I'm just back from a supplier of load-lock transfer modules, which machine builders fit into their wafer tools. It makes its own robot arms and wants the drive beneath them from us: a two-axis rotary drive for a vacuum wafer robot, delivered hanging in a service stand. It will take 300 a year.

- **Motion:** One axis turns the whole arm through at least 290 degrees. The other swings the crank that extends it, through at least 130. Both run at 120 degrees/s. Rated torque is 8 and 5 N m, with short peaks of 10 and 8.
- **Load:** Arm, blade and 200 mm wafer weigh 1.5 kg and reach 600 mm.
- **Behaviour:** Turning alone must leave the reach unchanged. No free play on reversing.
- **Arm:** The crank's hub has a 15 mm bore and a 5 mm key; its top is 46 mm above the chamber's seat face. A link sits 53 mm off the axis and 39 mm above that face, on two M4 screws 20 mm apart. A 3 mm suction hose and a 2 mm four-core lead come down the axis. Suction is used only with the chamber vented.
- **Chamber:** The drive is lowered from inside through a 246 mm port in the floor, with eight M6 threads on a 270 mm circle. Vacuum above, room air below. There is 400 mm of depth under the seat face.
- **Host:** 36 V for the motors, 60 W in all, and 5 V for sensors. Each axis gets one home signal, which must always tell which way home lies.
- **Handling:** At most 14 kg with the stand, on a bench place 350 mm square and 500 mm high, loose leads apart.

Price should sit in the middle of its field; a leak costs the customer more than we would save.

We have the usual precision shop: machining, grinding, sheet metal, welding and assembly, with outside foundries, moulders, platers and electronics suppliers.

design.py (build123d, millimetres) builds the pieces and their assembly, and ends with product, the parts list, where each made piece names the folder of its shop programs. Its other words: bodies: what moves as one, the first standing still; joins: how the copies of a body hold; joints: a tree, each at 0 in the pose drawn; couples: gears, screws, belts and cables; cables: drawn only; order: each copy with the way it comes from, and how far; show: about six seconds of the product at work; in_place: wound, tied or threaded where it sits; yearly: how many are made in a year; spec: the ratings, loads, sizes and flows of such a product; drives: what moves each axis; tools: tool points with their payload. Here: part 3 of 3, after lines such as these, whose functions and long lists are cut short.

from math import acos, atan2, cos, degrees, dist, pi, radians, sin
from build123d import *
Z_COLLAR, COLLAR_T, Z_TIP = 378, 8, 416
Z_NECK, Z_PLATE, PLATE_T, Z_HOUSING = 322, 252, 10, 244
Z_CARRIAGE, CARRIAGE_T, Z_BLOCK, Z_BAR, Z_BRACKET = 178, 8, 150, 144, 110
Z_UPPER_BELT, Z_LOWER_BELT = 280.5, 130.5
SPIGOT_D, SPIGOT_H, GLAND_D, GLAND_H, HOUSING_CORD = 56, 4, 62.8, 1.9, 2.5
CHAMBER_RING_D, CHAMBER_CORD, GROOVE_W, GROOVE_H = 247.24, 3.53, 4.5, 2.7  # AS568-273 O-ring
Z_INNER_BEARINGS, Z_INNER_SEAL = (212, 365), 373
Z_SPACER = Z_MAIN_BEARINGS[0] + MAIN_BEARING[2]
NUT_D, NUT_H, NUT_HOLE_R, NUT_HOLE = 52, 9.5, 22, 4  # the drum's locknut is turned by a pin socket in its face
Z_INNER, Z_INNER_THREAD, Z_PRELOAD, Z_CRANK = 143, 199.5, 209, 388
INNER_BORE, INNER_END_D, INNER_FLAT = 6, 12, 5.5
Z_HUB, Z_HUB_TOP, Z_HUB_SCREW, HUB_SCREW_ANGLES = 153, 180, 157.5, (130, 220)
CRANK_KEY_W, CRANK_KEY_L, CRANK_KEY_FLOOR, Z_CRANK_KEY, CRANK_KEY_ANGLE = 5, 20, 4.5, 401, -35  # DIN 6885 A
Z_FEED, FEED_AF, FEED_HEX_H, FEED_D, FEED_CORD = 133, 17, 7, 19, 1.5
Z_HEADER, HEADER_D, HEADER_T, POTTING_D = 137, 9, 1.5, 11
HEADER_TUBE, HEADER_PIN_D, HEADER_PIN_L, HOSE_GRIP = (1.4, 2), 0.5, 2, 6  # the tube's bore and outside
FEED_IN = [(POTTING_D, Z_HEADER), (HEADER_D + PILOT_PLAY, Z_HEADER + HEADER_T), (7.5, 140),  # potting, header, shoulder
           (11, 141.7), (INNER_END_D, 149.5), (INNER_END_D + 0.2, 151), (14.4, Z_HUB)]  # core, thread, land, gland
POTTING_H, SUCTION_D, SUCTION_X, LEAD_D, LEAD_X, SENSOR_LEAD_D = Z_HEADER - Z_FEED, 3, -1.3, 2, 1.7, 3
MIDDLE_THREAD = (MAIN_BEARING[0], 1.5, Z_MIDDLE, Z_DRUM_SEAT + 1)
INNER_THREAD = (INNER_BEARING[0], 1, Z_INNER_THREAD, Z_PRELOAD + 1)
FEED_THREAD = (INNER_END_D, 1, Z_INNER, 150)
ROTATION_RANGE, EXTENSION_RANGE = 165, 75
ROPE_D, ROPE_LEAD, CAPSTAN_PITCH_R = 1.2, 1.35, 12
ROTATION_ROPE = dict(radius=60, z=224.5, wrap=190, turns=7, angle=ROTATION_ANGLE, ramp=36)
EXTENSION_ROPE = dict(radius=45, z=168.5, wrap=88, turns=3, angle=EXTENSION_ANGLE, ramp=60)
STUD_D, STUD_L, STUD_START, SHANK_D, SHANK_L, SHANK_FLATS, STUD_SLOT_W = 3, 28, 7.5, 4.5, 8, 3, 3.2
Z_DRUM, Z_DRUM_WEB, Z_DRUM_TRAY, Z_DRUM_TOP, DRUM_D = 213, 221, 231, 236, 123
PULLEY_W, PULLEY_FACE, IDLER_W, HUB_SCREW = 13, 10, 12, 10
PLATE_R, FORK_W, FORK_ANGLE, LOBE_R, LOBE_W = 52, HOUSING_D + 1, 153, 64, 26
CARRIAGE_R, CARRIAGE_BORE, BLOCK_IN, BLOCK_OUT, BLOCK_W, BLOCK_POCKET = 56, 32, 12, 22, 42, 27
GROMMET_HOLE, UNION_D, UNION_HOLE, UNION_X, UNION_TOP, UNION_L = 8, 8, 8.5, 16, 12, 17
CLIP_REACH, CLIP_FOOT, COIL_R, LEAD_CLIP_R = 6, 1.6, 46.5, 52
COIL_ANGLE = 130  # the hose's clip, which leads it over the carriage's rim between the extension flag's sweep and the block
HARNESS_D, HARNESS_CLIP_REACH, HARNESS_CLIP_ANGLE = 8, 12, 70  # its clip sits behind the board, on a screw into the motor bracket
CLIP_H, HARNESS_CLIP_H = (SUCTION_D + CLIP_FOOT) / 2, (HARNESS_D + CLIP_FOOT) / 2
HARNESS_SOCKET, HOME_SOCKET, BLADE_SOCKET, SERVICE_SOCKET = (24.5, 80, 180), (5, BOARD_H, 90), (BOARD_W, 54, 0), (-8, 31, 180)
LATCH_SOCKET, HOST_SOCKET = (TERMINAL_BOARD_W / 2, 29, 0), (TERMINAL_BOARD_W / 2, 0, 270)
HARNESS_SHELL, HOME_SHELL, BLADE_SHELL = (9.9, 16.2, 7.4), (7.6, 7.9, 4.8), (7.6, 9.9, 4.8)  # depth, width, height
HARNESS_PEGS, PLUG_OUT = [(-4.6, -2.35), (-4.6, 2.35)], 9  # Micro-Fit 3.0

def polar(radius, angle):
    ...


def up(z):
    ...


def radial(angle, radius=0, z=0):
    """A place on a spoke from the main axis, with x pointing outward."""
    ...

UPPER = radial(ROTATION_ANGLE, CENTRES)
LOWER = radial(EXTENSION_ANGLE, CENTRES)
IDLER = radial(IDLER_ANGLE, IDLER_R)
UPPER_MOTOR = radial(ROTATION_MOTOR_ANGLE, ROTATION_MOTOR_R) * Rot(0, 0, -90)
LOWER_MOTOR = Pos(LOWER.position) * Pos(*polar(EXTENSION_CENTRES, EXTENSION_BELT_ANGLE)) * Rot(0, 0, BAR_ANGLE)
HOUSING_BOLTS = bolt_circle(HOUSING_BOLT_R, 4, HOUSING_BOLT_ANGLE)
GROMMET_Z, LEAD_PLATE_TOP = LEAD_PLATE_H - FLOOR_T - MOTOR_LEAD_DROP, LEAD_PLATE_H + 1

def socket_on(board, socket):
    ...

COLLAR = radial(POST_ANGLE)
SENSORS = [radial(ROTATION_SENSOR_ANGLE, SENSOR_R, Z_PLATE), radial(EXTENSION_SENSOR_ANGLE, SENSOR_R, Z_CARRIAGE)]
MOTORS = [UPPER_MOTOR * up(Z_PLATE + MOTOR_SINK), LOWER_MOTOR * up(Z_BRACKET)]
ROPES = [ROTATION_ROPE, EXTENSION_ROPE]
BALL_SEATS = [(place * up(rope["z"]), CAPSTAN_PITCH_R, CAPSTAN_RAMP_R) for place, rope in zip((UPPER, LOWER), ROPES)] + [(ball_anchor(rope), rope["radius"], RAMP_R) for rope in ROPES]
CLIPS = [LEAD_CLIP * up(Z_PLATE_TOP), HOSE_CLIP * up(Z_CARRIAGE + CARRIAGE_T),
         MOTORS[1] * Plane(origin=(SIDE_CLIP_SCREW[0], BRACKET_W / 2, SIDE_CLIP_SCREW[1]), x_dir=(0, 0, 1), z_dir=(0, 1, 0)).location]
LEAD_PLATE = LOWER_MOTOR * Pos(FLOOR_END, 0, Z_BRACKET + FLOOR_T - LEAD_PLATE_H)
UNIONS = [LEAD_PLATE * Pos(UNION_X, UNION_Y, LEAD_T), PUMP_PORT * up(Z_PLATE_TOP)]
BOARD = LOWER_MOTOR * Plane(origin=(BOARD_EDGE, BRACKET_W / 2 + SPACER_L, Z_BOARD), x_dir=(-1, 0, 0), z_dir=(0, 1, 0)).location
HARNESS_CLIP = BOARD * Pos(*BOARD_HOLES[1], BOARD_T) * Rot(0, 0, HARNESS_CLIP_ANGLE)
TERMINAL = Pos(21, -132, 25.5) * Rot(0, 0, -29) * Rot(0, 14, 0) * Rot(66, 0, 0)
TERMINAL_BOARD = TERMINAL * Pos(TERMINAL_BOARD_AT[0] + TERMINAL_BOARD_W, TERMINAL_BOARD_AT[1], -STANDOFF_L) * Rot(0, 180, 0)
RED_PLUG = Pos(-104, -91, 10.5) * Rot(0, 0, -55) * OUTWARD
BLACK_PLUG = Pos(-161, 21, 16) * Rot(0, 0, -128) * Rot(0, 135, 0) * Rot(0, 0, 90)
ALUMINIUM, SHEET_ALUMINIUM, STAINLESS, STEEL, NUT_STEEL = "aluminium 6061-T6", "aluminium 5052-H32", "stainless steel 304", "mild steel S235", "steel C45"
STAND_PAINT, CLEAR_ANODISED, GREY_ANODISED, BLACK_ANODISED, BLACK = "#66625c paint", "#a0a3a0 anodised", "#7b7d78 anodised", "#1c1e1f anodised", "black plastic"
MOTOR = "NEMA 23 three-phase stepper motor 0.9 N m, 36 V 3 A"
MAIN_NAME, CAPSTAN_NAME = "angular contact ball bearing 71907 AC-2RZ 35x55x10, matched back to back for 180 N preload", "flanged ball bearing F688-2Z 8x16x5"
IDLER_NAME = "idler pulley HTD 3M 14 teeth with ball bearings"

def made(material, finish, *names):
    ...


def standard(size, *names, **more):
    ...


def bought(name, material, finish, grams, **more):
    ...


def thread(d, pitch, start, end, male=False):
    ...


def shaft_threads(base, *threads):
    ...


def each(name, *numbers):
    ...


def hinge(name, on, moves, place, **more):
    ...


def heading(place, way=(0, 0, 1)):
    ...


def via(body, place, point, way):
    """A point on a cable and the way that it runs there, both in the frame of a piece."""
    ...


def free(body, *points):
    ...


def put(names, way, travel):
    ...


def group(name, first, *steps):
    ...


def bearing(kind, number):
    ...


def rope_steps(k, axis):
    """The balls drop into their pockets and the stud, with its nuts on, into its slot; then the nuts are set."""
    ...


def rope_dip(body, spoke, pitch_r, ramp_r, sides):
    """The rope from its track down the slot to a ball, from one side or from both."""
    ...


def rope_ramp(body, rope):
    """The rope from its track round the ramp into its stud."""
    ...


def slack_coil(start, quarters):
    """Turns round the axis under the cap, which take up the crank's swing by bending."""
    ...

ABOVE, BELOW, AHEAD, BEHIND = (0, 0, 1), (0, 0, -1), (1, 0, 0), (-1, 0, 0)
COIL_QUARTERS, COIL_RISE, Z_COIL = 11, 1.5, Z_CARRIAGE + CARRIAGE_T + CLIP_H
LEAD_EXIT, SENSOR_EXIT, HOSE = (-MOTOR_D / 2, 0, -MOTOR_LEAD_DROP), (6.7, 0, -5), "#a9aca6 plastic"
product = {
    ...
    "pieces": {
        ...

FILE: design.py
        "Inner shaft": {"folder": "inner_shaft", "material": STAINLESS, "finish": "stainless steel", "threads": shaft_threads(Z_INNER, FEED_THREAD, INNER_THREAD)},
        "Feedthrough cap": {"folder": "feedthrough_cap", "material": STAINLESS, "finish": "stainless steel", "threads": thread(INNER_END_D, 1, *[(0, 0, z - Z_FEED) for _, z in FEED_IN[4:2:-1]])},
        "Drum locknut": {"folder": "drum_locknut", "material": NUT_STEEL, "finish": "blackened steel", "threads": thread(*MIDDLE_THREAD[:2], (0, 0, 0), (0, 0, NUT_H))},
        **made(SHEET_ALUMINIUM, GREY_ANODISED, "Lead plate", "Terminal bracket", "Guard top", "Guard wall"),
        **made(SHEET_ALUMINIUM, BLACK_ANODISED, "Rotation flag", "Extension flag"),
        **made("FR4", "#0c4a32 plastic", "Interconnect board", "Terminal board"),
        **standard("ISO4762 M4x12", "Collar screw", "Plate screw", "Frame screw", "Carriage screw"),
        **standard("ISO4762 M4x12", "Bracket screw", finish="stainless steel"),
        **standard("ISO4762 M4x12", "Guide screw", finish="blackened steel"),
        **standard("ISO4762 M4x10", "Motor screw"),
        **standard("ISO4762 M4x16", "Motor bolt"),
        **standard("ISO4762 M4x30", "Post screw", finish="blackened steel"),
        **standard("ISO4762 M4x40", "Block screw"),
        **standard("ISO4762 M6x30", "Housing screw", finish="blackened steel"),
        **standard("ISO4762 M6x40", "Stand bolt"),
        **standard("ISO4762 M3x10", "Retainer screw", "Sensor screw"),
        **standard("ISO4762 M3x12", "Board screw"),
        **standard("ISO7380 M3x6", "Flag screw", "Clip screw", "Terminal screw"),
        **standard("ISO7380 M3x8", "Lead plate screw"),
        **standard("ISO7380 M4x30", "Idler screw", finish="blackened steel"),
        "Pad screw": bought("countersunk tapping screw ISO 14586 ST2.9x9.5", "steel", "zinc steel", 0.4, threads=thread(2.9, -1.1, (0, 0, -2), (0, 0, -9.5), male=True)),
        "Guard screw": bought("pan head tapping screw ISO 14585 ST2.9x13", "steel", "zinc steel", 0.6, threads=thread(2.9, -1.1, (0, 0, -2), (0, 0, -13), male=True)),
        **standard("ISO4026 M4x6", "Drum set screw", "Capstan set screw", "Motor set screw", "Pulley set screw", "Locknut set screw"),
        **standard("ISO2338 4x12", "Collar dowel", "Plate dowel", "Frame dowel", "Carriage dowel", "Block dowel"),
        **standard("ISO7040 M6", "Stand nut", finish="blackened steel"),
        **standard("ISO4032 M3", "Rope nut"),
        **standard("ISO4032 M4", "Motor nut"),
        "Union nut": bought("panel nut M8x0.75, 12 across flats", "brass C360", "nickel", 2, threads=thread(UNION_D, 0.75, (0, 0, 0), (0, 0, 3))),
        **standard("ISO7089 M3", "Rope washer"),
        **standard("ISO7089 M4", "Washer"),
        **standard("ISO7089 M6", "Stand washer", finish="blackened steel"),
        **standard("STANDOFF M3x6", "Standoff"),
        **standard("BEARING 6902", "Shaft bearing outer", "Shaft bearing inner"),
        "Chamber O-ring": bought(f"O-ring AS568-273 FKM, {CHAMBER_RING_D} x {CHAMBER_CORD}", "rubber FKM", "black rubber", 13),
        **standard(f"ORING {SPIGOT_D}x{HOUSING_CORD}", "Housing O-ring", material="rubber FKM"),
        **standard(f"ORING {INNER_END_D}x{FEED_CORD}", "Feedthrough O-ring", material="rubber FKM"),
        "Main bearing outer": bought(MAIN_NAME, "bearing steel 100Cr6", "steel", 48),
        "Main bearing inner": bought(MAIN_NAME, "bearing steel 100Cr6", "steel", 27),
        "Capstan bearing outer": bought(CAPSTAN_NAME, "bearing steel 100Cr6", "steel", 3),
        "Capstan bearing inner": bought(CAPSTAN_NAME, "bearing steel 100Cr6", "steel", 1.4),
        "Main seal": bought("vacuum rotary shaft seal 40x50x7, two FKM lips on a steel back-up, rated 5 bar", "rubber FKM", "black rubber", 8),
        "Inner seal": bought("vacuum rotary shaft seal 18x30x7, two FKM lips on a steel back-up, rated 5 bar", "rubber FKM", "black rubber", 5),
        "Inner locknut": bought("bearing locknut GUK M15x1 with nylon insert", "steel C45", "steel", 13, threads=thread(15, 1, (0, 0, 0), (0, 0, 8.6))),
        "Drum key": bought("parallel key DIN 6885 A 6x6x14", "steel C45", "steel", 5),
        "Hub key": bought("parallel key DIN 6885 A 3x3x20", "steel C45", "steel", 1.4),
        "Motor stator": bought(MOTOR, "steel", "#15191b paint", 560),
        "Motor rotor": bought(MOTOR, "steel", "steel", 190),
        "Motor pulley": bought("timing pulley HTD 3M 18 teeth, bore 6.35", "steel C45", "blackened steel", 30, threads=thread(4, 0.7, (9, 0, HUB_SCREW), (3, 0, HUB_SCREW))),

        "Capstan pulley": bought("timing pulley HTD 3M 72 teeth, bore 8", ALUMINIUM, GREY_ANODISED, 150, threads=thread(4, 0.7, (16, 0, HUB_SCREW), (3.5, 0, HUB_SCREW))),
        "Idler sleeve": bought(IDLER_NAME, "steel", "blackened steel", 2),
        "Idler pulley": bought(IDLER_NAME, ALUMINIUM, BLACK_ANODISED, 3),
        "Rotation belt": bought("timing belt HTD 480-3M-9, corded polyurethane", "TPU", "#8c8f8c plastic", 11),
        "Extension belt": bought("timing belt HTD 270-3M-9, corded polyurethane", "TPU", "#8c8f8c plastic", 6),
        "Rotation rope": bought("stainless wire rope 7x19, 1.2 mm (3/64 inch, MIL-DTL-83420, 1.2 kN), pre-stretched", STAINLESS, "stainless steel", 6, flexible=True),
        "Extension rope": bought("stainless wire rope 7x19, 1.2 mm (3/64 inch, MIL-DTL-83420, 1.2 kN), pre-stretched, short", STAINLESS, "stainless steel", 3, flexible=True),
        "Rope stud": bought("swage stud terminal M3 with flats, for 1.2 mm rope", "stainless steel 316", "stainless steel", 1.6, threads=thread(STUD_D, 0.5, (0, 0, SHANK_L), (0, 0, STUD_L), male=True)),
        "Rope ball": bought("swage ball 3.2 for 1.2 mm rope", "stainless steel 316", "stainless steel", 0.1),
        "Fixed stop pin": bought("hardened dowel pin ISO 8734 6x20", "bearing steel 100Cr6", "steel", 4.4),
        "Rotation stop pin": bought("hardened dowel pin ISO 8734 4x20", "bearing steel 100Cr6", "steel", 2),
        "Extension stop pin": bought("hardened dowel pin ISO 8734 4x16", "bearing steel 100Cr6", "steel", 1.6),
        "Rotation buffer": bought("push-on urethane buffer sleeve 3.7x12x12, 95 Shore A", "TPU", "black rubber", 1.5),
        "Extension buffer": bought("push-on urethane buffer sleeve 3.7x7x6, 95 Shore A", "TPU", "black rubber", 0.2),
        "Feedthrough header": bought("hermetic header 9 mm, four solid glass-sealed pins and a brazed 2 mm tube", STAINLESS, "stainless steel", 1),
        "Potting": bought("potting epoxy", "resin", "white plastic", 0.4),
        "Clip": bought("nylon P-clip for 3 mm cable", "PA6", BLACK, 0.2),
        "Harness clip": bought("nylon P-clip for 8 mm cable", "PA6", BLACK, 0.5),
        "Home sensor": bought("slotted optical home switch, 5 mm slot, 5 V 35 mA, NPN", "PBT-GF30", BLACK, 3),
        "Tube cap": bought("ribbed insert for 19 mm square tube", "LDPE", BLACK, 2),
        "Grommet": bought("snap-in strain relief bushing for 4.5 mm cable, 8 mm hole, 2.5 mm panel", "PA6", BLACK, 0.4),
        "Suction union": bought("push-in bulkhead union for 3 mm tube, M8x0.75", "brass C360", "nickel", 8, threads=thread(UNION_D, 0.75, (0, 0, 0), (0, 0, -UNION_L), male=True)),
        "Board spacer": bought("round spacer 3.2x6x4", ALUMINIUM, "aluminium", 0.2),
        "Harness socket": bought("Molex Micro-Fit 43045-0800 header", "PA6", BLACK, 2),
        "Harness plug": bought("Molex Micro-Fit 43025-0800 plug", "PA6", BLACK, 2),
        "Home socket": bought("JST S3B-PH-K header", "PA6", BLACK, 0.3),
        "Home plug": bought("JST PHR-3 plug", "PA6", BLACK, 0.3),
        "Wafer sense socket": bought("JST S4B-PH-K header", "PA6", BLACK, 0.4),
        "Wafer sense plug": bought("JST PHR-4 plug", "PA6", BLACK, 0.4),
        "Service header": bought("box header 2x20, 2.54 mm, side entry", "PBT-GF30", BLACK, 6),
        "Latch header": bought("latch header 2x8, 2.54 mm", "PBT-GF30", BLACK, 5),
        "Terminal plug": bought("hooded plug 2x8, 2.54 mm", "PBT-GF30", BLACK, 7),
        "Extension motor plug": bought("round plug, 4 poles, 7 A", "PA6", "#6e1f1c plastic", 8),
        "Rotation motor plug": bought("cable plug, 8 poles, 3 mm pitch, 5 A", "PA6", BLACK, 3),
    },
    "bodies": {
        "frame": [],
        "turret": ["Middle shaft-1", "Inner spacer-1", *each("Main bearing inner", 1, 2), *each("Shaft bearing outer", 1, 2), "Inner seal-1",
                   "Collar-1", *each("Collar screw", 1, 2, 3, 4), *each("Collar dowel", 1, 2), "Arm post-1", *each("Post screw", 1, 2),
                   "Rotation drum-1", "Drum key-1", "Drum locknut-1", *each("Locknut set screw", 1, 2), "Rotation stop pin-1", "Rotation buffer-1", "Rotation flag-1", *each("Flag screw", 1, 2),
                   "Rope stud-1", *each("Rope nut", 1, 2), *each("Rope washer", 1, 2), "Rope ball-3", *each("Clip", 2, 3), *each("Clip screw", 2, 3),
                   "Carriage plate-1", *each("Carriage screw", 1, 2, 3, 4, 5, 6), "Carriage dowel-1", "Carriage block-1", *each("Block dowel", 1, 2, 3, 4),
                   *each("Block screw", 1, 2), "Carriage bar-1", *each("Capstan bearing outer", 3, 4), "Extension rope-1", "Extension belt-1",
                   "Motor bracket-1", *each("Bracket screw", 1, 2), *each("Washer", 5, 6), "Motor stator-2", *each("Motor screw", 1, 2, 3, 4),
                   "Home sensor-2", *each("Sensor screw", 3, 4), "Lead plate-1", *each("Lead plate screw", 1, 2), "Grommet-1", "Suction union-1", "Union nut-1",
                   "Interconnect board-1", *each("Board spacer", 1, 2, 3), *each("Board screw", 1, 2, 3), "Harness socket-1", "Harness plug-1", "Harness clip-1",
                   "Home socket-1", "Home plug-1", "Wafer sense socket-1", "Wafer sense plug-1", "Service header-1"],
        "crank shaft": ["Inner shaft-1", *each("Shaft bearing inner", 1, 2), "Preload ring-1", "Inner locknut-1", "Extension drum-1", "Hub key-1", *each("Drum set screw", 1, 2),
                        "Feedthrough cap-1", "Feedthrough O-ring-1", "Feedthrough header-1", "Potting-1", "Extension stop pin-1", "Extension buffer-1", "Extension flag-1", *each("Flag screw", 3, 4),
                        "Rope stud-2", *each("Rope nut", 3, 4), *each("Rope washer", 3, 4), "Rope ball-4"],
        "upper capstan": ["Rotation spindle-1", "Rotation capstan-1", "Rope ball-1", "Capstan set screw-1", "Capstan pulley-1", "Pulley set screw-1", *each("Capstan bearing inner", 1, 2)],
        "lower capstan": ["Extension spindle-1", "Extension capstan-1", "Rope ball-2", "Capstan set screw-2", "Capstan pulley-2", "Pulley set screw-2", *each("Capstan bearing inner", 3, 4)],
        "upper rotor": ["Motor rotor-1", "Motor pulley-1", "Motor set screw-1"],
        "lower rotor": ["Motor rotor-2", "Motor pulley-2", "Motor set screw-2"],
        "idler wheel": ["Idler pulley-1"],
    },
    "joins": [
        # The stand is MIG welded.
        *[[f"{a}-{k}", f"{b}-{k}", "weld"] for a, b in (("Upright", "Foot"), ("Stand arm", "Upright")) for k in (1, 2)],
        *[["Cross tube-1", foot, "weld"] for foot in each("Foot", 1, 2)],
        ["Guard wall-1", "Guard top-1", "weld"],  # TIG
        *[[f"Tube cap-{k + 1}", tube, "press"] for k, tube in enumerate(2 * (each("Foot", 1, 2) + each("Stand arm", 1, 2)))],
        ["Chamber O-ring-1", "Flange-1", "press"],  # it clings to its groove by its stretch
        ["Main seal-1", "Housing-1", "press"], ["Inner seal-1", "Middle shaft-1", "press"],
        *[[outer, "Middle shaft-1", "press"] for outer in each("Shaft bearing outer", 1, 2)],
        ["Shaft bearing inner-2", "Inner shaft-1", "press"],  # the lower ring slides, so that the nut can preload the pair
        ["Feedthrough header-1", "Feedthrough cap-1", "weld"], ["Potting-1", "Feedthrough cap-1", "glue"], ["Grommet-1", "Lead plate-1", "snap"],
        *[[f"Capstan bearing outer-{k + 1}", seat, "press"] for k, seat in enumerate(["Capstan frame-1", "Capstan frame-1", "Carriage bar-1", "Carriage plate-1"])],
        # The spindles are only a light push fit in their rings, and their capstans locate them
        *[[f"Capstan bearing inner-{k + 1}", spindle, "press"] for k, spindle in enumerate(2 * ["Rotation spindle-1"] + 2 * ["Extension spindle-1"])],
        ["Collar dowel-1", "Middle shaft-1", "press"], ["Collar dowel-2", "Arm post-1", "press"], ["Plate dowel-1", "Housing-1", "press"],
        ["Carriage dowel-1", "Rotation drum-1", "press"],
        *[[pin, "Capstan frame-1", "press"] for pin in each("Frame dowel", 1, 2)],
        *[[pin, "Carriage block-1", "press"] for pin in each("Block dowel", 1, 2, 3, 4)],
        ["Fixed stop pin-1", "Housing-1", "press"], ["Rotation stop pin-1", "Rotation drum-1", "press"], ["Extension stop pin-1", "Extension drum-1", "press"],
        ["Rotation buffer-1", "Rotation stop pin-1", "press"], ["Extension buffer-1", "Extension stop pin-1", "press"],
        *[[standoff, "Terminal bracket-1", "press"] for standoff in each("Standoff", 1, 2)],
        *[[socket, "Interconnect board-1", "solder"] for socket in ("Harness socket-1", "Home socket-1", "Wafer sense socket-1", "Service header-1")],
        *[[socket, "Terminal board-1", "solder"] for socket in ("Harness socket-2", "Latch header-1")],
        # The plugs hold by their contacts and latches
        *[[f"{kind} plug-1", f"{kind} socket-1", "press"] for kind in ("Harness", "Home", "Wafer sense")],
        ["Terminal plug-1", "Latch header-1", "press"],
    ],
    # The two ranges are the controller's; the buffers meet their stops 3 (rotation) and 5 degrees further on.
    "joints": [
        hinge("rotation", "frame", "turret", up(Z_SPACER), range=[-ROTATION_RANGE, ROTATION_RANGE]),
        hinge("extension", "turret", "crank shaft", up(Z_INNER_BEARINGS[1]), range=[-EXTENSION_RANGE, EXTENSION_RANGE]),
        hinge("rotation capstan", "frame", "upper capstan", UPPER * up(ROTATION_ROPE["z"])),
        hinge("rotation motor", "frame", "upper rotor", MOTORS[0]),
        hinge("idler", "frame", "idler wheel", IDLER * up(Z_UPPER_BELT)),
        hinge("extension capstan", "turret", "lower capstan", LOWER * up(EXTENSION_ROPE["z"])),
        hinge("extension motor", "turret", "lower rotor", MOTORS[1]),
    ],
    "couples": [
        {"follows": "rotation capstan", "drive": "rotation", "between": ["Rotation capstan-1", "Rotation drum-1"], "belt": "Rotation rope-1", "crossed": True},
        {"follows": "rotation motor", "drive": "rotation capstan", "between": ["Motor pulley-1", "Capstan pulley-1"], "belt": "Rotation belt-1"},
        {"follows": "idler", "drive": "rotation capstan", "between": ["Idler pulley-1", "Capstan pulley-1"], "belt": "Rotation belt-1"},
        {"follows": "extension capstan", "drive": "extension", "between": ["Extension capstan-1", "Extension drum-1"], "belt": "Extension rope-1", "crossed": True},
        {"follows": "extension motor", "drive": "extension capstan", "between": ["Motor pulley-2", "Capstan pulley-2"], "belt": "Extension belt-1"},
    ],
    # Belt 4:1, then rope 5:1 (rotation) or 3.75:1 (extension), 90% efficient. Gravity loads neither axis, so there are no brakes.
    # The drivers are set to 2 A, at which a motor holds 0.6 N m: the joints stall at 10.8 and 8.1 N m, and a rope pulls 200 N at most.
    # A driver wrongly set to the motor's full 3 A would pull 300 N, a quarter of what breaks the rope.
    "drives": [
        {"joint": "rotation", "by": ["Motor stator-1", "Motor rotor-1"], "rated": 8, "peak": 10, "speed": 120},
        {"joint": "extension", "by": ["Motor stator-2", "Motor rotor-2"], "rated": 5, "peak": 8, "speed": 120},
    ],
    "tools": [{"on": "Inner shaft-1", "at": [0, 0, Z_TIP], "payload_kg": 1.5}],
    # Rails, all from the host tool's rack, whose emergency stop cuts both drivers:
    #   36 V, 2 A a phase: rotation driver - black plug - cable 1 - rotation motor (U, V, W, earth; 0.34 mm2).
    #   36 V, 2 A a phase: extension driver - red plug - cable 2 - extension motor (U, V, W, earth; 0.34 mm2).
    #   5 V, 35 mA: black plug - cable 3 - rotation home sensor, to the host's home input.
    #   5 V, 120 mA: terminal board - cable 4 - interconnect board, which feeds the extension home sensor (cable 5)
    #   and the blade's two wafer sensors (cable 7 to the header's pins, and cable 6 from them through the inner shaft).
    # Lines 8 to 10 are 3 x 1.8 hose and lead the blade's suction to the pump port; 8 and 9 are pushed onto the header's tube.
    # The chamber is a load lock: suction holds the wafer only while the lock is vented and the blade serves the cassettes in room air.
    # In vacuum the wafer lies in the blade's pocket, and the host's valve shuts the line.
    # Cables 2 and 4 are tails, each clamped on the turret. In the tool the red plug and the terminal are held on the axis under the drive,
    # where turning doesn't change their distance, and plug into its slack loop. Here they lie unplugged and stay where they lie
    "cables": [
        {"d": 4.5, "finish": "black rubber", "through": [
            via("frame", MOTORS[0], LEAD_EXIT, BEHIND),
            *free("frame", ((-98, 68, 184), (-0.8, -0.58, -0.05)), ((-137, 38, 172), (-0.62, -0.35, -0.7)), ((-169, 26, 100), (-0.15, -0.05, -1))),
            via("frame", BLACK_PLUG, (-1.5, 0, 0), (0, -0.8, 1))]},
        {"d": 4.5, "finish": "black rubber", "through": [
            via("turret", MOTORS[1], LEAD_EXIT, BEHIND), via("turret", LEAD_PLATE, (-6, 0, GROMMET_Z), BEHIND),
            *free("turret", ((-60, -58, 73), (-1, -0.2, -0.1))),
            via("frame", RED_PLUG, (0, 0, 0), (1, 0, 0.7))]},
        {"d": SENSOR_LEAD_D, "finish": "black rubber", "through": [
            via("frame", SENSORS[0], SENSOR_EXIT, AHEAD),
            *free("frame", ((70, -26, 258), (0.1, 0.5, 0.85)), ((52, 10, 265), (-0.45, 0.9, 0))),
            *[via("frame", CLIPS[0], (-CLIP_REACH, y, CLIP_H), (0, 1, 0)) for y in (-5, 5)],
            *free("frame", ((-66, 54, 264), (-1, 0.2, -0.2)), ((-80, 66, 225), (-0.1, 0.1, -1)),
                  ((-96, 64.5, 184), (-0.8, -0.58, -0.05)), ((-135, 34.5, 172), (-0.62, -0.35, -0.7)), ((-168, 22, 100), (-0.15, -0.05, -1))),
            via("frame", BLACK_PLUG, (2.5, 0, 0), (0, -0.8, 1))]},
        {"d": HARNESS_D, "finish": "black rubber", "through": [
            via("turret", socket_on(BOARD, HARNESS_SOCKET), (PLUG_OUT, 0, HARNESS_CLIP_H), AHEAD),
            via("turret", HARNESS_CLIP, (-HARNESS_CLIP_REACH, 2, HARNESS_CLIP_H), (0, 1, 0)),
            *free("turret", ((114, -55, 114), (0.1, -0.55, -0.83))),
            via("frame", socket_on(TERMINAL_BOARD, LATCH_SOCKET), (0, 0, 30), (0, -1, -0.6))]},
        {"d": SENSOR_LEAD_D, "finish": "black rubber", "through": [
            via("turret", SENSORS[1], SENSOR_EXIT, AHEAD),
            *free("turret", ((71, -21, 178), (-0.1, -1, 0))),
            via("turret", socket_on(BOARD, HOME_SOCKET), (PLUG_OUT, 0, HOME_SHELL[2] / 2), BEHIND)]},
        {"d": LEAD_D, "finish": "black rubber", "through": free("crank shaft", ((LEAD_X, 0, Z_TIP), BELOW), ((LEAD_X, 0, Z_HEADER + HEADER_T + HEADER_PIN_L), BELOW))},
        {"d": SENSOR_LEAD_D, "finish": "black rubber", "through": [
            *free("crank shaft", ((LEAD_X, 0, Z_HEADER - HEADER_PIN_L), BELOW), ((LEAD_X, 0, Z_FEED - HOSE_GRIP), BELOW)), *slack_coil(0, 6),
            *free("turret", ((-17, -17, 98), (0, -1, 0.7))),
            *[via("turret", CLIPS[2], (-CLIP_REACH, y, CLIP_H), (0, 1, 0)) for y in (-4, 4)],
            via("turret", socket_on(BOARD, BLADE_SOCKET), (PLUG_OUT, 0, BLADE_SHELL[2] / 2), BEHIND)]},
        {"d": SUCTION_D, "finish": HOSE, "through": free("crank shaft", ((SUCTION_X, 0, Z_TIP), BELOW), ((SUCTION_X, 0, Z_HEADER + HEADER_T + HOSE_GRIP), BELOW))},
        {"d": SUCTION_D, "finish": HOSE, "through": [
            *free("crank shaft", ((SUCTION_X, 0, Z_FEED - HOSE_GRIP), BELOW)), *slack_coil(180, 8),
            via("turret", UNIONS[0], (0, 0, UNION_TOP), BELOW)]},
        {"d": SUCTION_D, "finish": HOSE, "through": [
            via("turret", UNIONS[0], (0, 0, -UNION_L), BELOW),
            *free("turret", ((-7, 7, 25), (-0.25, 1, 0)), ((-14, 27, 45), (-0.25, 0.3, 0.9)), ((-53, 24, 115), (-0.3, -0.4, 1))),
            via("turret", radial(COIL_ANGLE + 50), (CARRIAGE_R + 3.5, 0, Z_CARRIAGE - 8), ABOVE),
            via("turret", radial(COIL_ANGLE + 30), (CARRIAGE_R, 0, Z_CARRIAGE + CARRIAGE_T + 4), (-0.45, -1, 0.1)),
            *[via("turret", CLIPS[1], (-CLIP_REACH, y, CLIP_H), (0, -1, 0)) for y in (5, -5)],
            *[via("turret" if k < COIL_QUARTERS / 2 else "frame", radial(COIL_ANGLE - 90 * k), (COIL_R, 0, Z_COIL + k * COIL_RISE), (0, -1, 0.02)) for k in range(1, COIL_QUARTERS + 1)],
            via("frame", radial(COIL_ANGLE + 12), (72, 0, Z_DRUM - 4), (0.7, -0.7, 0.25)),
            via("frame", UNIONS[1], (0, 0, -UNION_L), ABOVE)]},
        *[{"d": ROPE_D, "finish": "stainless steel", "through": rope_dip(body, *seat, sides)}
          for body, seat, sides in zip(("upper capstan", "lower capstan", "turret", "crank shaft"), BALL_SEATS, (2, 2, 1, 1))],
        *[{"d": ROPE_D, "finish": "stainless steel", "through": rope_ramp(body, rope)} for body, rope in zip(("turret", "crank shaft"), ROPES)],
    ],
    # The belts are endless and looped on with their motor off, the rotation belt from below over carriage and plate
    # The rotation motor's pulley is laid into its belt and the shaft comes up into it, so that the belt needn't climb a flange.
    # The rotation drum goes on before its capstan, because its flange doesn't pass the wound rope.
    # The blade's hose and lead are fixed to the header before the cap goes on, and pushed up the shaft with it
    # Each bearing of the inner shaft is pressed by its tight ring: the upper onto the shaft, then both into the middle shaft by a sleeve on the outer ring.
    "order": [
        {"put": ["Cross tube-1"]}, put("Foot-1", BEHIND, 20), put("Foot-2", AHEAD, 20),
        put(each("Upright", 1, 2), ABOVE, 20), put(each("Stand arm", 1, 2), ABOVE, 20),
        put(each("Tube cap", 1, 2, 3, 4), (0, -1, 0), 20), put(each("Tube cap", 5, 6, 7, 8), (0, 1, 0), 20),
        put(each("Pad", 1, 2), ABOVE, 20), put(each("Pad screw", 1, 2, 3, 4), ABOVE, 20), put(each("Crush sleeve", 1, 2), ABOVE, 30),
        group("flange", "Flange-1", put("Chamber O-ring-1", BELOW, 40)),
        put("@flange", ABOVE, 50), put(each("Stand bolt", 1, 2), ABOVE, 55), put(each("Stand washer", 1, 2), BELOW, 20), put(each("Stand nut", 1, 2), BELOW, 20),
        group("housing", "Housing-1", put("Main seal-1", BELOW, 100), put(bearing("Main", 2), BELOW, 95),
              put("Outer spacer-1", BELOW, 85), put("Inner spacer-1", BELOW, 85), put(bearing("Main", 1), BELOW, 25),
              put("Shim-1", BELOW, 15), put("Retainer-1", BELOW, 15), put(each("Retainer screw", 1, 2, 3, 4), BELOW, 20),
              put("Plate dowel-1", BELOW, 25), put("Fixed stop pin-1", BELOW, 15), put("Housing O-ring-1", ABOVE, 15)),
        put("@housing", BELOW, 20), *[{"put": [f"Housing screw-{k + 1}"], "path": [[0, 0, -35], [2 * x, 2 * y, 0]]} for k, (x, y) in enumerate(HOUSING_BOLTS)],
        group("shafts", "Middle shaft-1", group("inner shaft", "Inner shaft-1", put(bearing("Shaft", 2), BELOW, 240)), put("@inner shaft", ABOVE, 250),
              put(bearing("Shaft", 1), BELOW, 85), put("Preload ring-1", BELOW, 80), put("Inner locknut-1", BELOW, 75),
              put("Inner seal-1", ABOVE, 50), put("Collar dowel-1", ABOVE, 20)),
        put("@shafts", ABOVE, 250), {"put": ["Drum key-1"], "path": [heading(COLLAR, (5, 0, 0)), [0, 0, -40]]},
        group("plate", "Capstan frame-1",
              {"put": bearing("Capstan", 1), "path": [[0, 0, 12], heading(UPPER, (35, 0, 0))]},
              {"put": bearing("Capstan", 2), "path": [[0, 0, -12], heading(UPPER, (35, 0, 0))]},
              put(each("Frame dowel", 1, 2), ABOVE, 15), put("Motor plate-1", ABOVE, 55), put(each("Frame screw", 1, 2), ABOVE, 25),
              put("Harness guide-1", ABOVE, 15), put(each("Guide screw", 1, 2), ABOVE, 20),
              put("Idler post-1", ABOVE, 15), put(["Idler sleeve-1", "Idler pulley-1"], ABOVE, 15), put("Idler screw-1", ABOVE, 40),
              put("Suction union-2", ABOVE, 25), put("Union nut-2", BELOW, 20), put("Clip-1", ABOVE, 10), put("Clip screw-1", ABOVE, 12),
              put("Home sensor-1", BELOW, 15), put(each("Sensor screw", 1, 2), BELOW, 25)),
        {"put": ["@plate"], "path": [[0, 0, PLATE_T + 1], [*polar(110, FORK_ANGLE + 180), 0]]},
        put(each("Plate screw", 1, 2, 3, 4), BELOW, 25),
        group("rotation drum", "Rotation drum-1", put("Rotation stop pin-1", ABOVE, 20), put("Rotation buffer-1", ABOVE, 20), put("Carriage dowel-1", BELOW, 15),
              put("Rotation flag-1", ABOVE, 20), put(each("Flag screw", 1, 2), ABOVE, 20)),
        put("@rotation drum", BELOW, 115), put("Drum locknut-1", BELOW, 90), put(each("Locknut set screw", 1, 2), BELOW, 45),
        put("Rotation capstan-1", heading(UPPER, AHEAD), 35), put("Rotation spindle-1", BELOW, 115), put("Capstan set screw-1", heading(UPPER, AHEAD), 20),
        *rope_steps(1, "Rotation"),
        {"put": ["Capstan pulley-1"], "path": [[0, 0, 26], heading(UPPER, (60, 0, 0))]}, put("Pulley set screw-1", heading(UPPER, AHEAD), 20),
        {"put": ["Rotation belt-1"], "in_place": "wound"}, {"put": ["Motor pulley-1"], "path": [heading(UPPER_MOTOR, (0, -15, 0)), [0, 0, 22], heading(UPPER_MOTOR, (70, 0, 0))]},
        put(["Motor stator-1", "Motor rotor-1"], BELOW, 45), put(each("Motor bolt", 1, 2, 3, 4), BELOW, 110), put(each("Washer", 1, 2, 3, 4), ABOVE, 12),
        put(each("Motor nut", 1, 2, 3, 4), ABOVE, 12), put("Motor set screw-1", heading(UPPER_MOTOR, AHEAD), 15),
        group("carriage", "Carriage plate-1", put(bearing("Capstan", 4), BELOW, 15), put("Home sensor-2", BELOW, 15), put(each("Sensor screw", 3, 4), BELOW, 25),
              put("Clip-2", ABOVE, 10), put("Clip screw-2", ABOVE, 12)),
        put("@carriage", BELOW, 55), put(each("Carriage screw", 1, 2, 3, 4, 5, 6), BELOW, 25),
        group("extension drum", "Extension drum-1", put("Extension stop pin-1", ABOVE, 15), put("Extension buffer-1", ABOVE, 15),
              put("Extension flag-1", BELOW, 20), put(each("Flag screw", 3, 4), BELOW, 20)),
        {"put": ["Hub key-1"], "path": [heading(radial(CRANK_KEY_ANGLE), (4, 0, 0)), [0, 0, -40]]}, put("@extension drum", BELOW, 45),
        *[put(f"Drum set screw-{k + 1}", (*polar(1, angle), 0), 15) for k, angle in enumerate(HUB_SCREW_ANGLES)],
        group("cap", "Feedthrough cap-1", put("Feedthrough header-1", BELOW, 20), {"put": ["Potting-1"], "in_place": "poured"}),
        put("Feedthrough O-ring-1", BELOW, 15), put("@cap", BELOW, 15),
        group("block", "Carriage block-1", put(each("Block dowel", 1, 2), ABOVE, 15), put(each("Block dowel", 3, 4), BELOW, 15), put("Carriage bar-1", BELOW, 15),
              put(bearing("Capstan", 3), ABOVE, 45), put("Extension capstan-1", ABOVE, 40), put("Extension spindle-1", BELOW, 50),
              put("Capstan set screw-2", heading(LOWER, AHEAD), 25)),
        put("@block", BELOW, 45), put(each("Block screw", 1, 2), BELOW, 50),
        *rope_steps(2, "Extension"),
        put("Capstan pulley-2", BELOW, 30), put("Pulley set screw-2", heading(LOWER, AHEAD), 20),
        group("bracket", "Motor bracket-1", put("Clip-3", heading(CLIPS[2]), 10), put("Clip screw-3", heading(CLIPS[2]), 12)),
        put("@bracket", BELOW, 40), put(each("Washer", 5, 6), ABOVE, 10), put(each("Bracket screw", 1, 2), ABOVE, 20),
        group("extension motor", ["Motor stator-2", "Motor rotor-2"], put("Motor pulley-2", ABOVE, 30), put("Motor set screw-2", heading(LOWER_MOTOR, AHEAD), 15)),
        put("@extension motor", BELOW, 35), put(each("Motor screw", 1, 2, 3, 4), BELOW, 20), {"put": ["Extension belt-1"], "in_place": "wound"},
        group("lead plate", "Lead plate-1", put("Grommet-1", heading(LOWER_MOTOR, BEHIND), 10), put("Suction union-1", ABOVE, 20), put("Union nut-1", BELOW, 20)),
        put("@lead plate", heading(LOWER_MOTOR, BEHIND), 8), put(each("Lead plate screw", 1, 2), heading(LOWER_MOTOR, BEHIND), 9),
        group("interconnect", "Interconnect board-1", put(["Harness socket-1", "Home socket-1", "Wafer sense socket-1", "Service header-1"], heading(BOARD), 15)),
        put(each("Board spacer", 1, 2, 3), heading(BOARD), 8), put("@interconnect", heading(BOARD), 10), put(each("Board screw", 1, 2), heading(BOARD), 20),
        *[put(f"{kind} plug-1", heading(socket_on(BOARD, socket), AHEAD), 8) for kind, socket in (("Harness", HARNESS_SOCKET), ("Home", HOME_SOCKET), ("Wafer sense", BLADE_SOCKET))],
        put("Harness clip-1", heading(BOARD), 12), put("Board screw-3", heading(BOARD), 20),
        put("Collar-1", ABOVE, 45), put(each("Collar screw", 1, 2, 3, 4), ABOVE, 25),
        group("post", "Arm post-1", put("Collar dowel-2", BELOW, 15)), put("@post", ABOVE, 15), put(each("Post screw", 1, 2), ABOVE, 40),
        group("terminal", "Terminal bracket-1", put(each("Standoff", 1, 2), heading(TERMINAL), 12),
              group("terminal board", "Terminal board-1", put(["Latch header-1", "Harness socket-2"], heading(TERMINAL_BOARD), 15)),
              put("@terminal board", heading(TERMINAL_BOARD), 10), put(each("Terminal screw", 1, 2), heading(TERMINAL_BOARD), 12),
              put("Terminal plug-1", heading(TERMINAL_BOARD), 25)),
        put("@terminal", ABOVE, 20), put(["Extension motor plug-1", "Rotation motor plug-1"], ABOVE, 20),
        group("guard", "Guard top-1", put("Guard wall-1", BELOW, 20)),
        put("@guard", ABOVE, 410), put(each("Guard screw", 1, 2, 3, 4), ABOVE, 20),
    ],
    "show": [
        {"move": {"rotation": -144, "extension": -70}, "seconds": 1.4}, {"move": {"extension": 70}, "seconds": 1.2}, {"move": {"extension": -70}, "seconds": 1.2},
        {"move": {"rotation": 72}, "seconds": 1.9}, {"move": {"extension": 70}, "seconds": 1.2}, {"move": {"rotation": 0, "extension": 0}, "seconds": 0.9},
    ],
    "spec": {"grams": 13650, "volts": 36, "watts": 60},
}
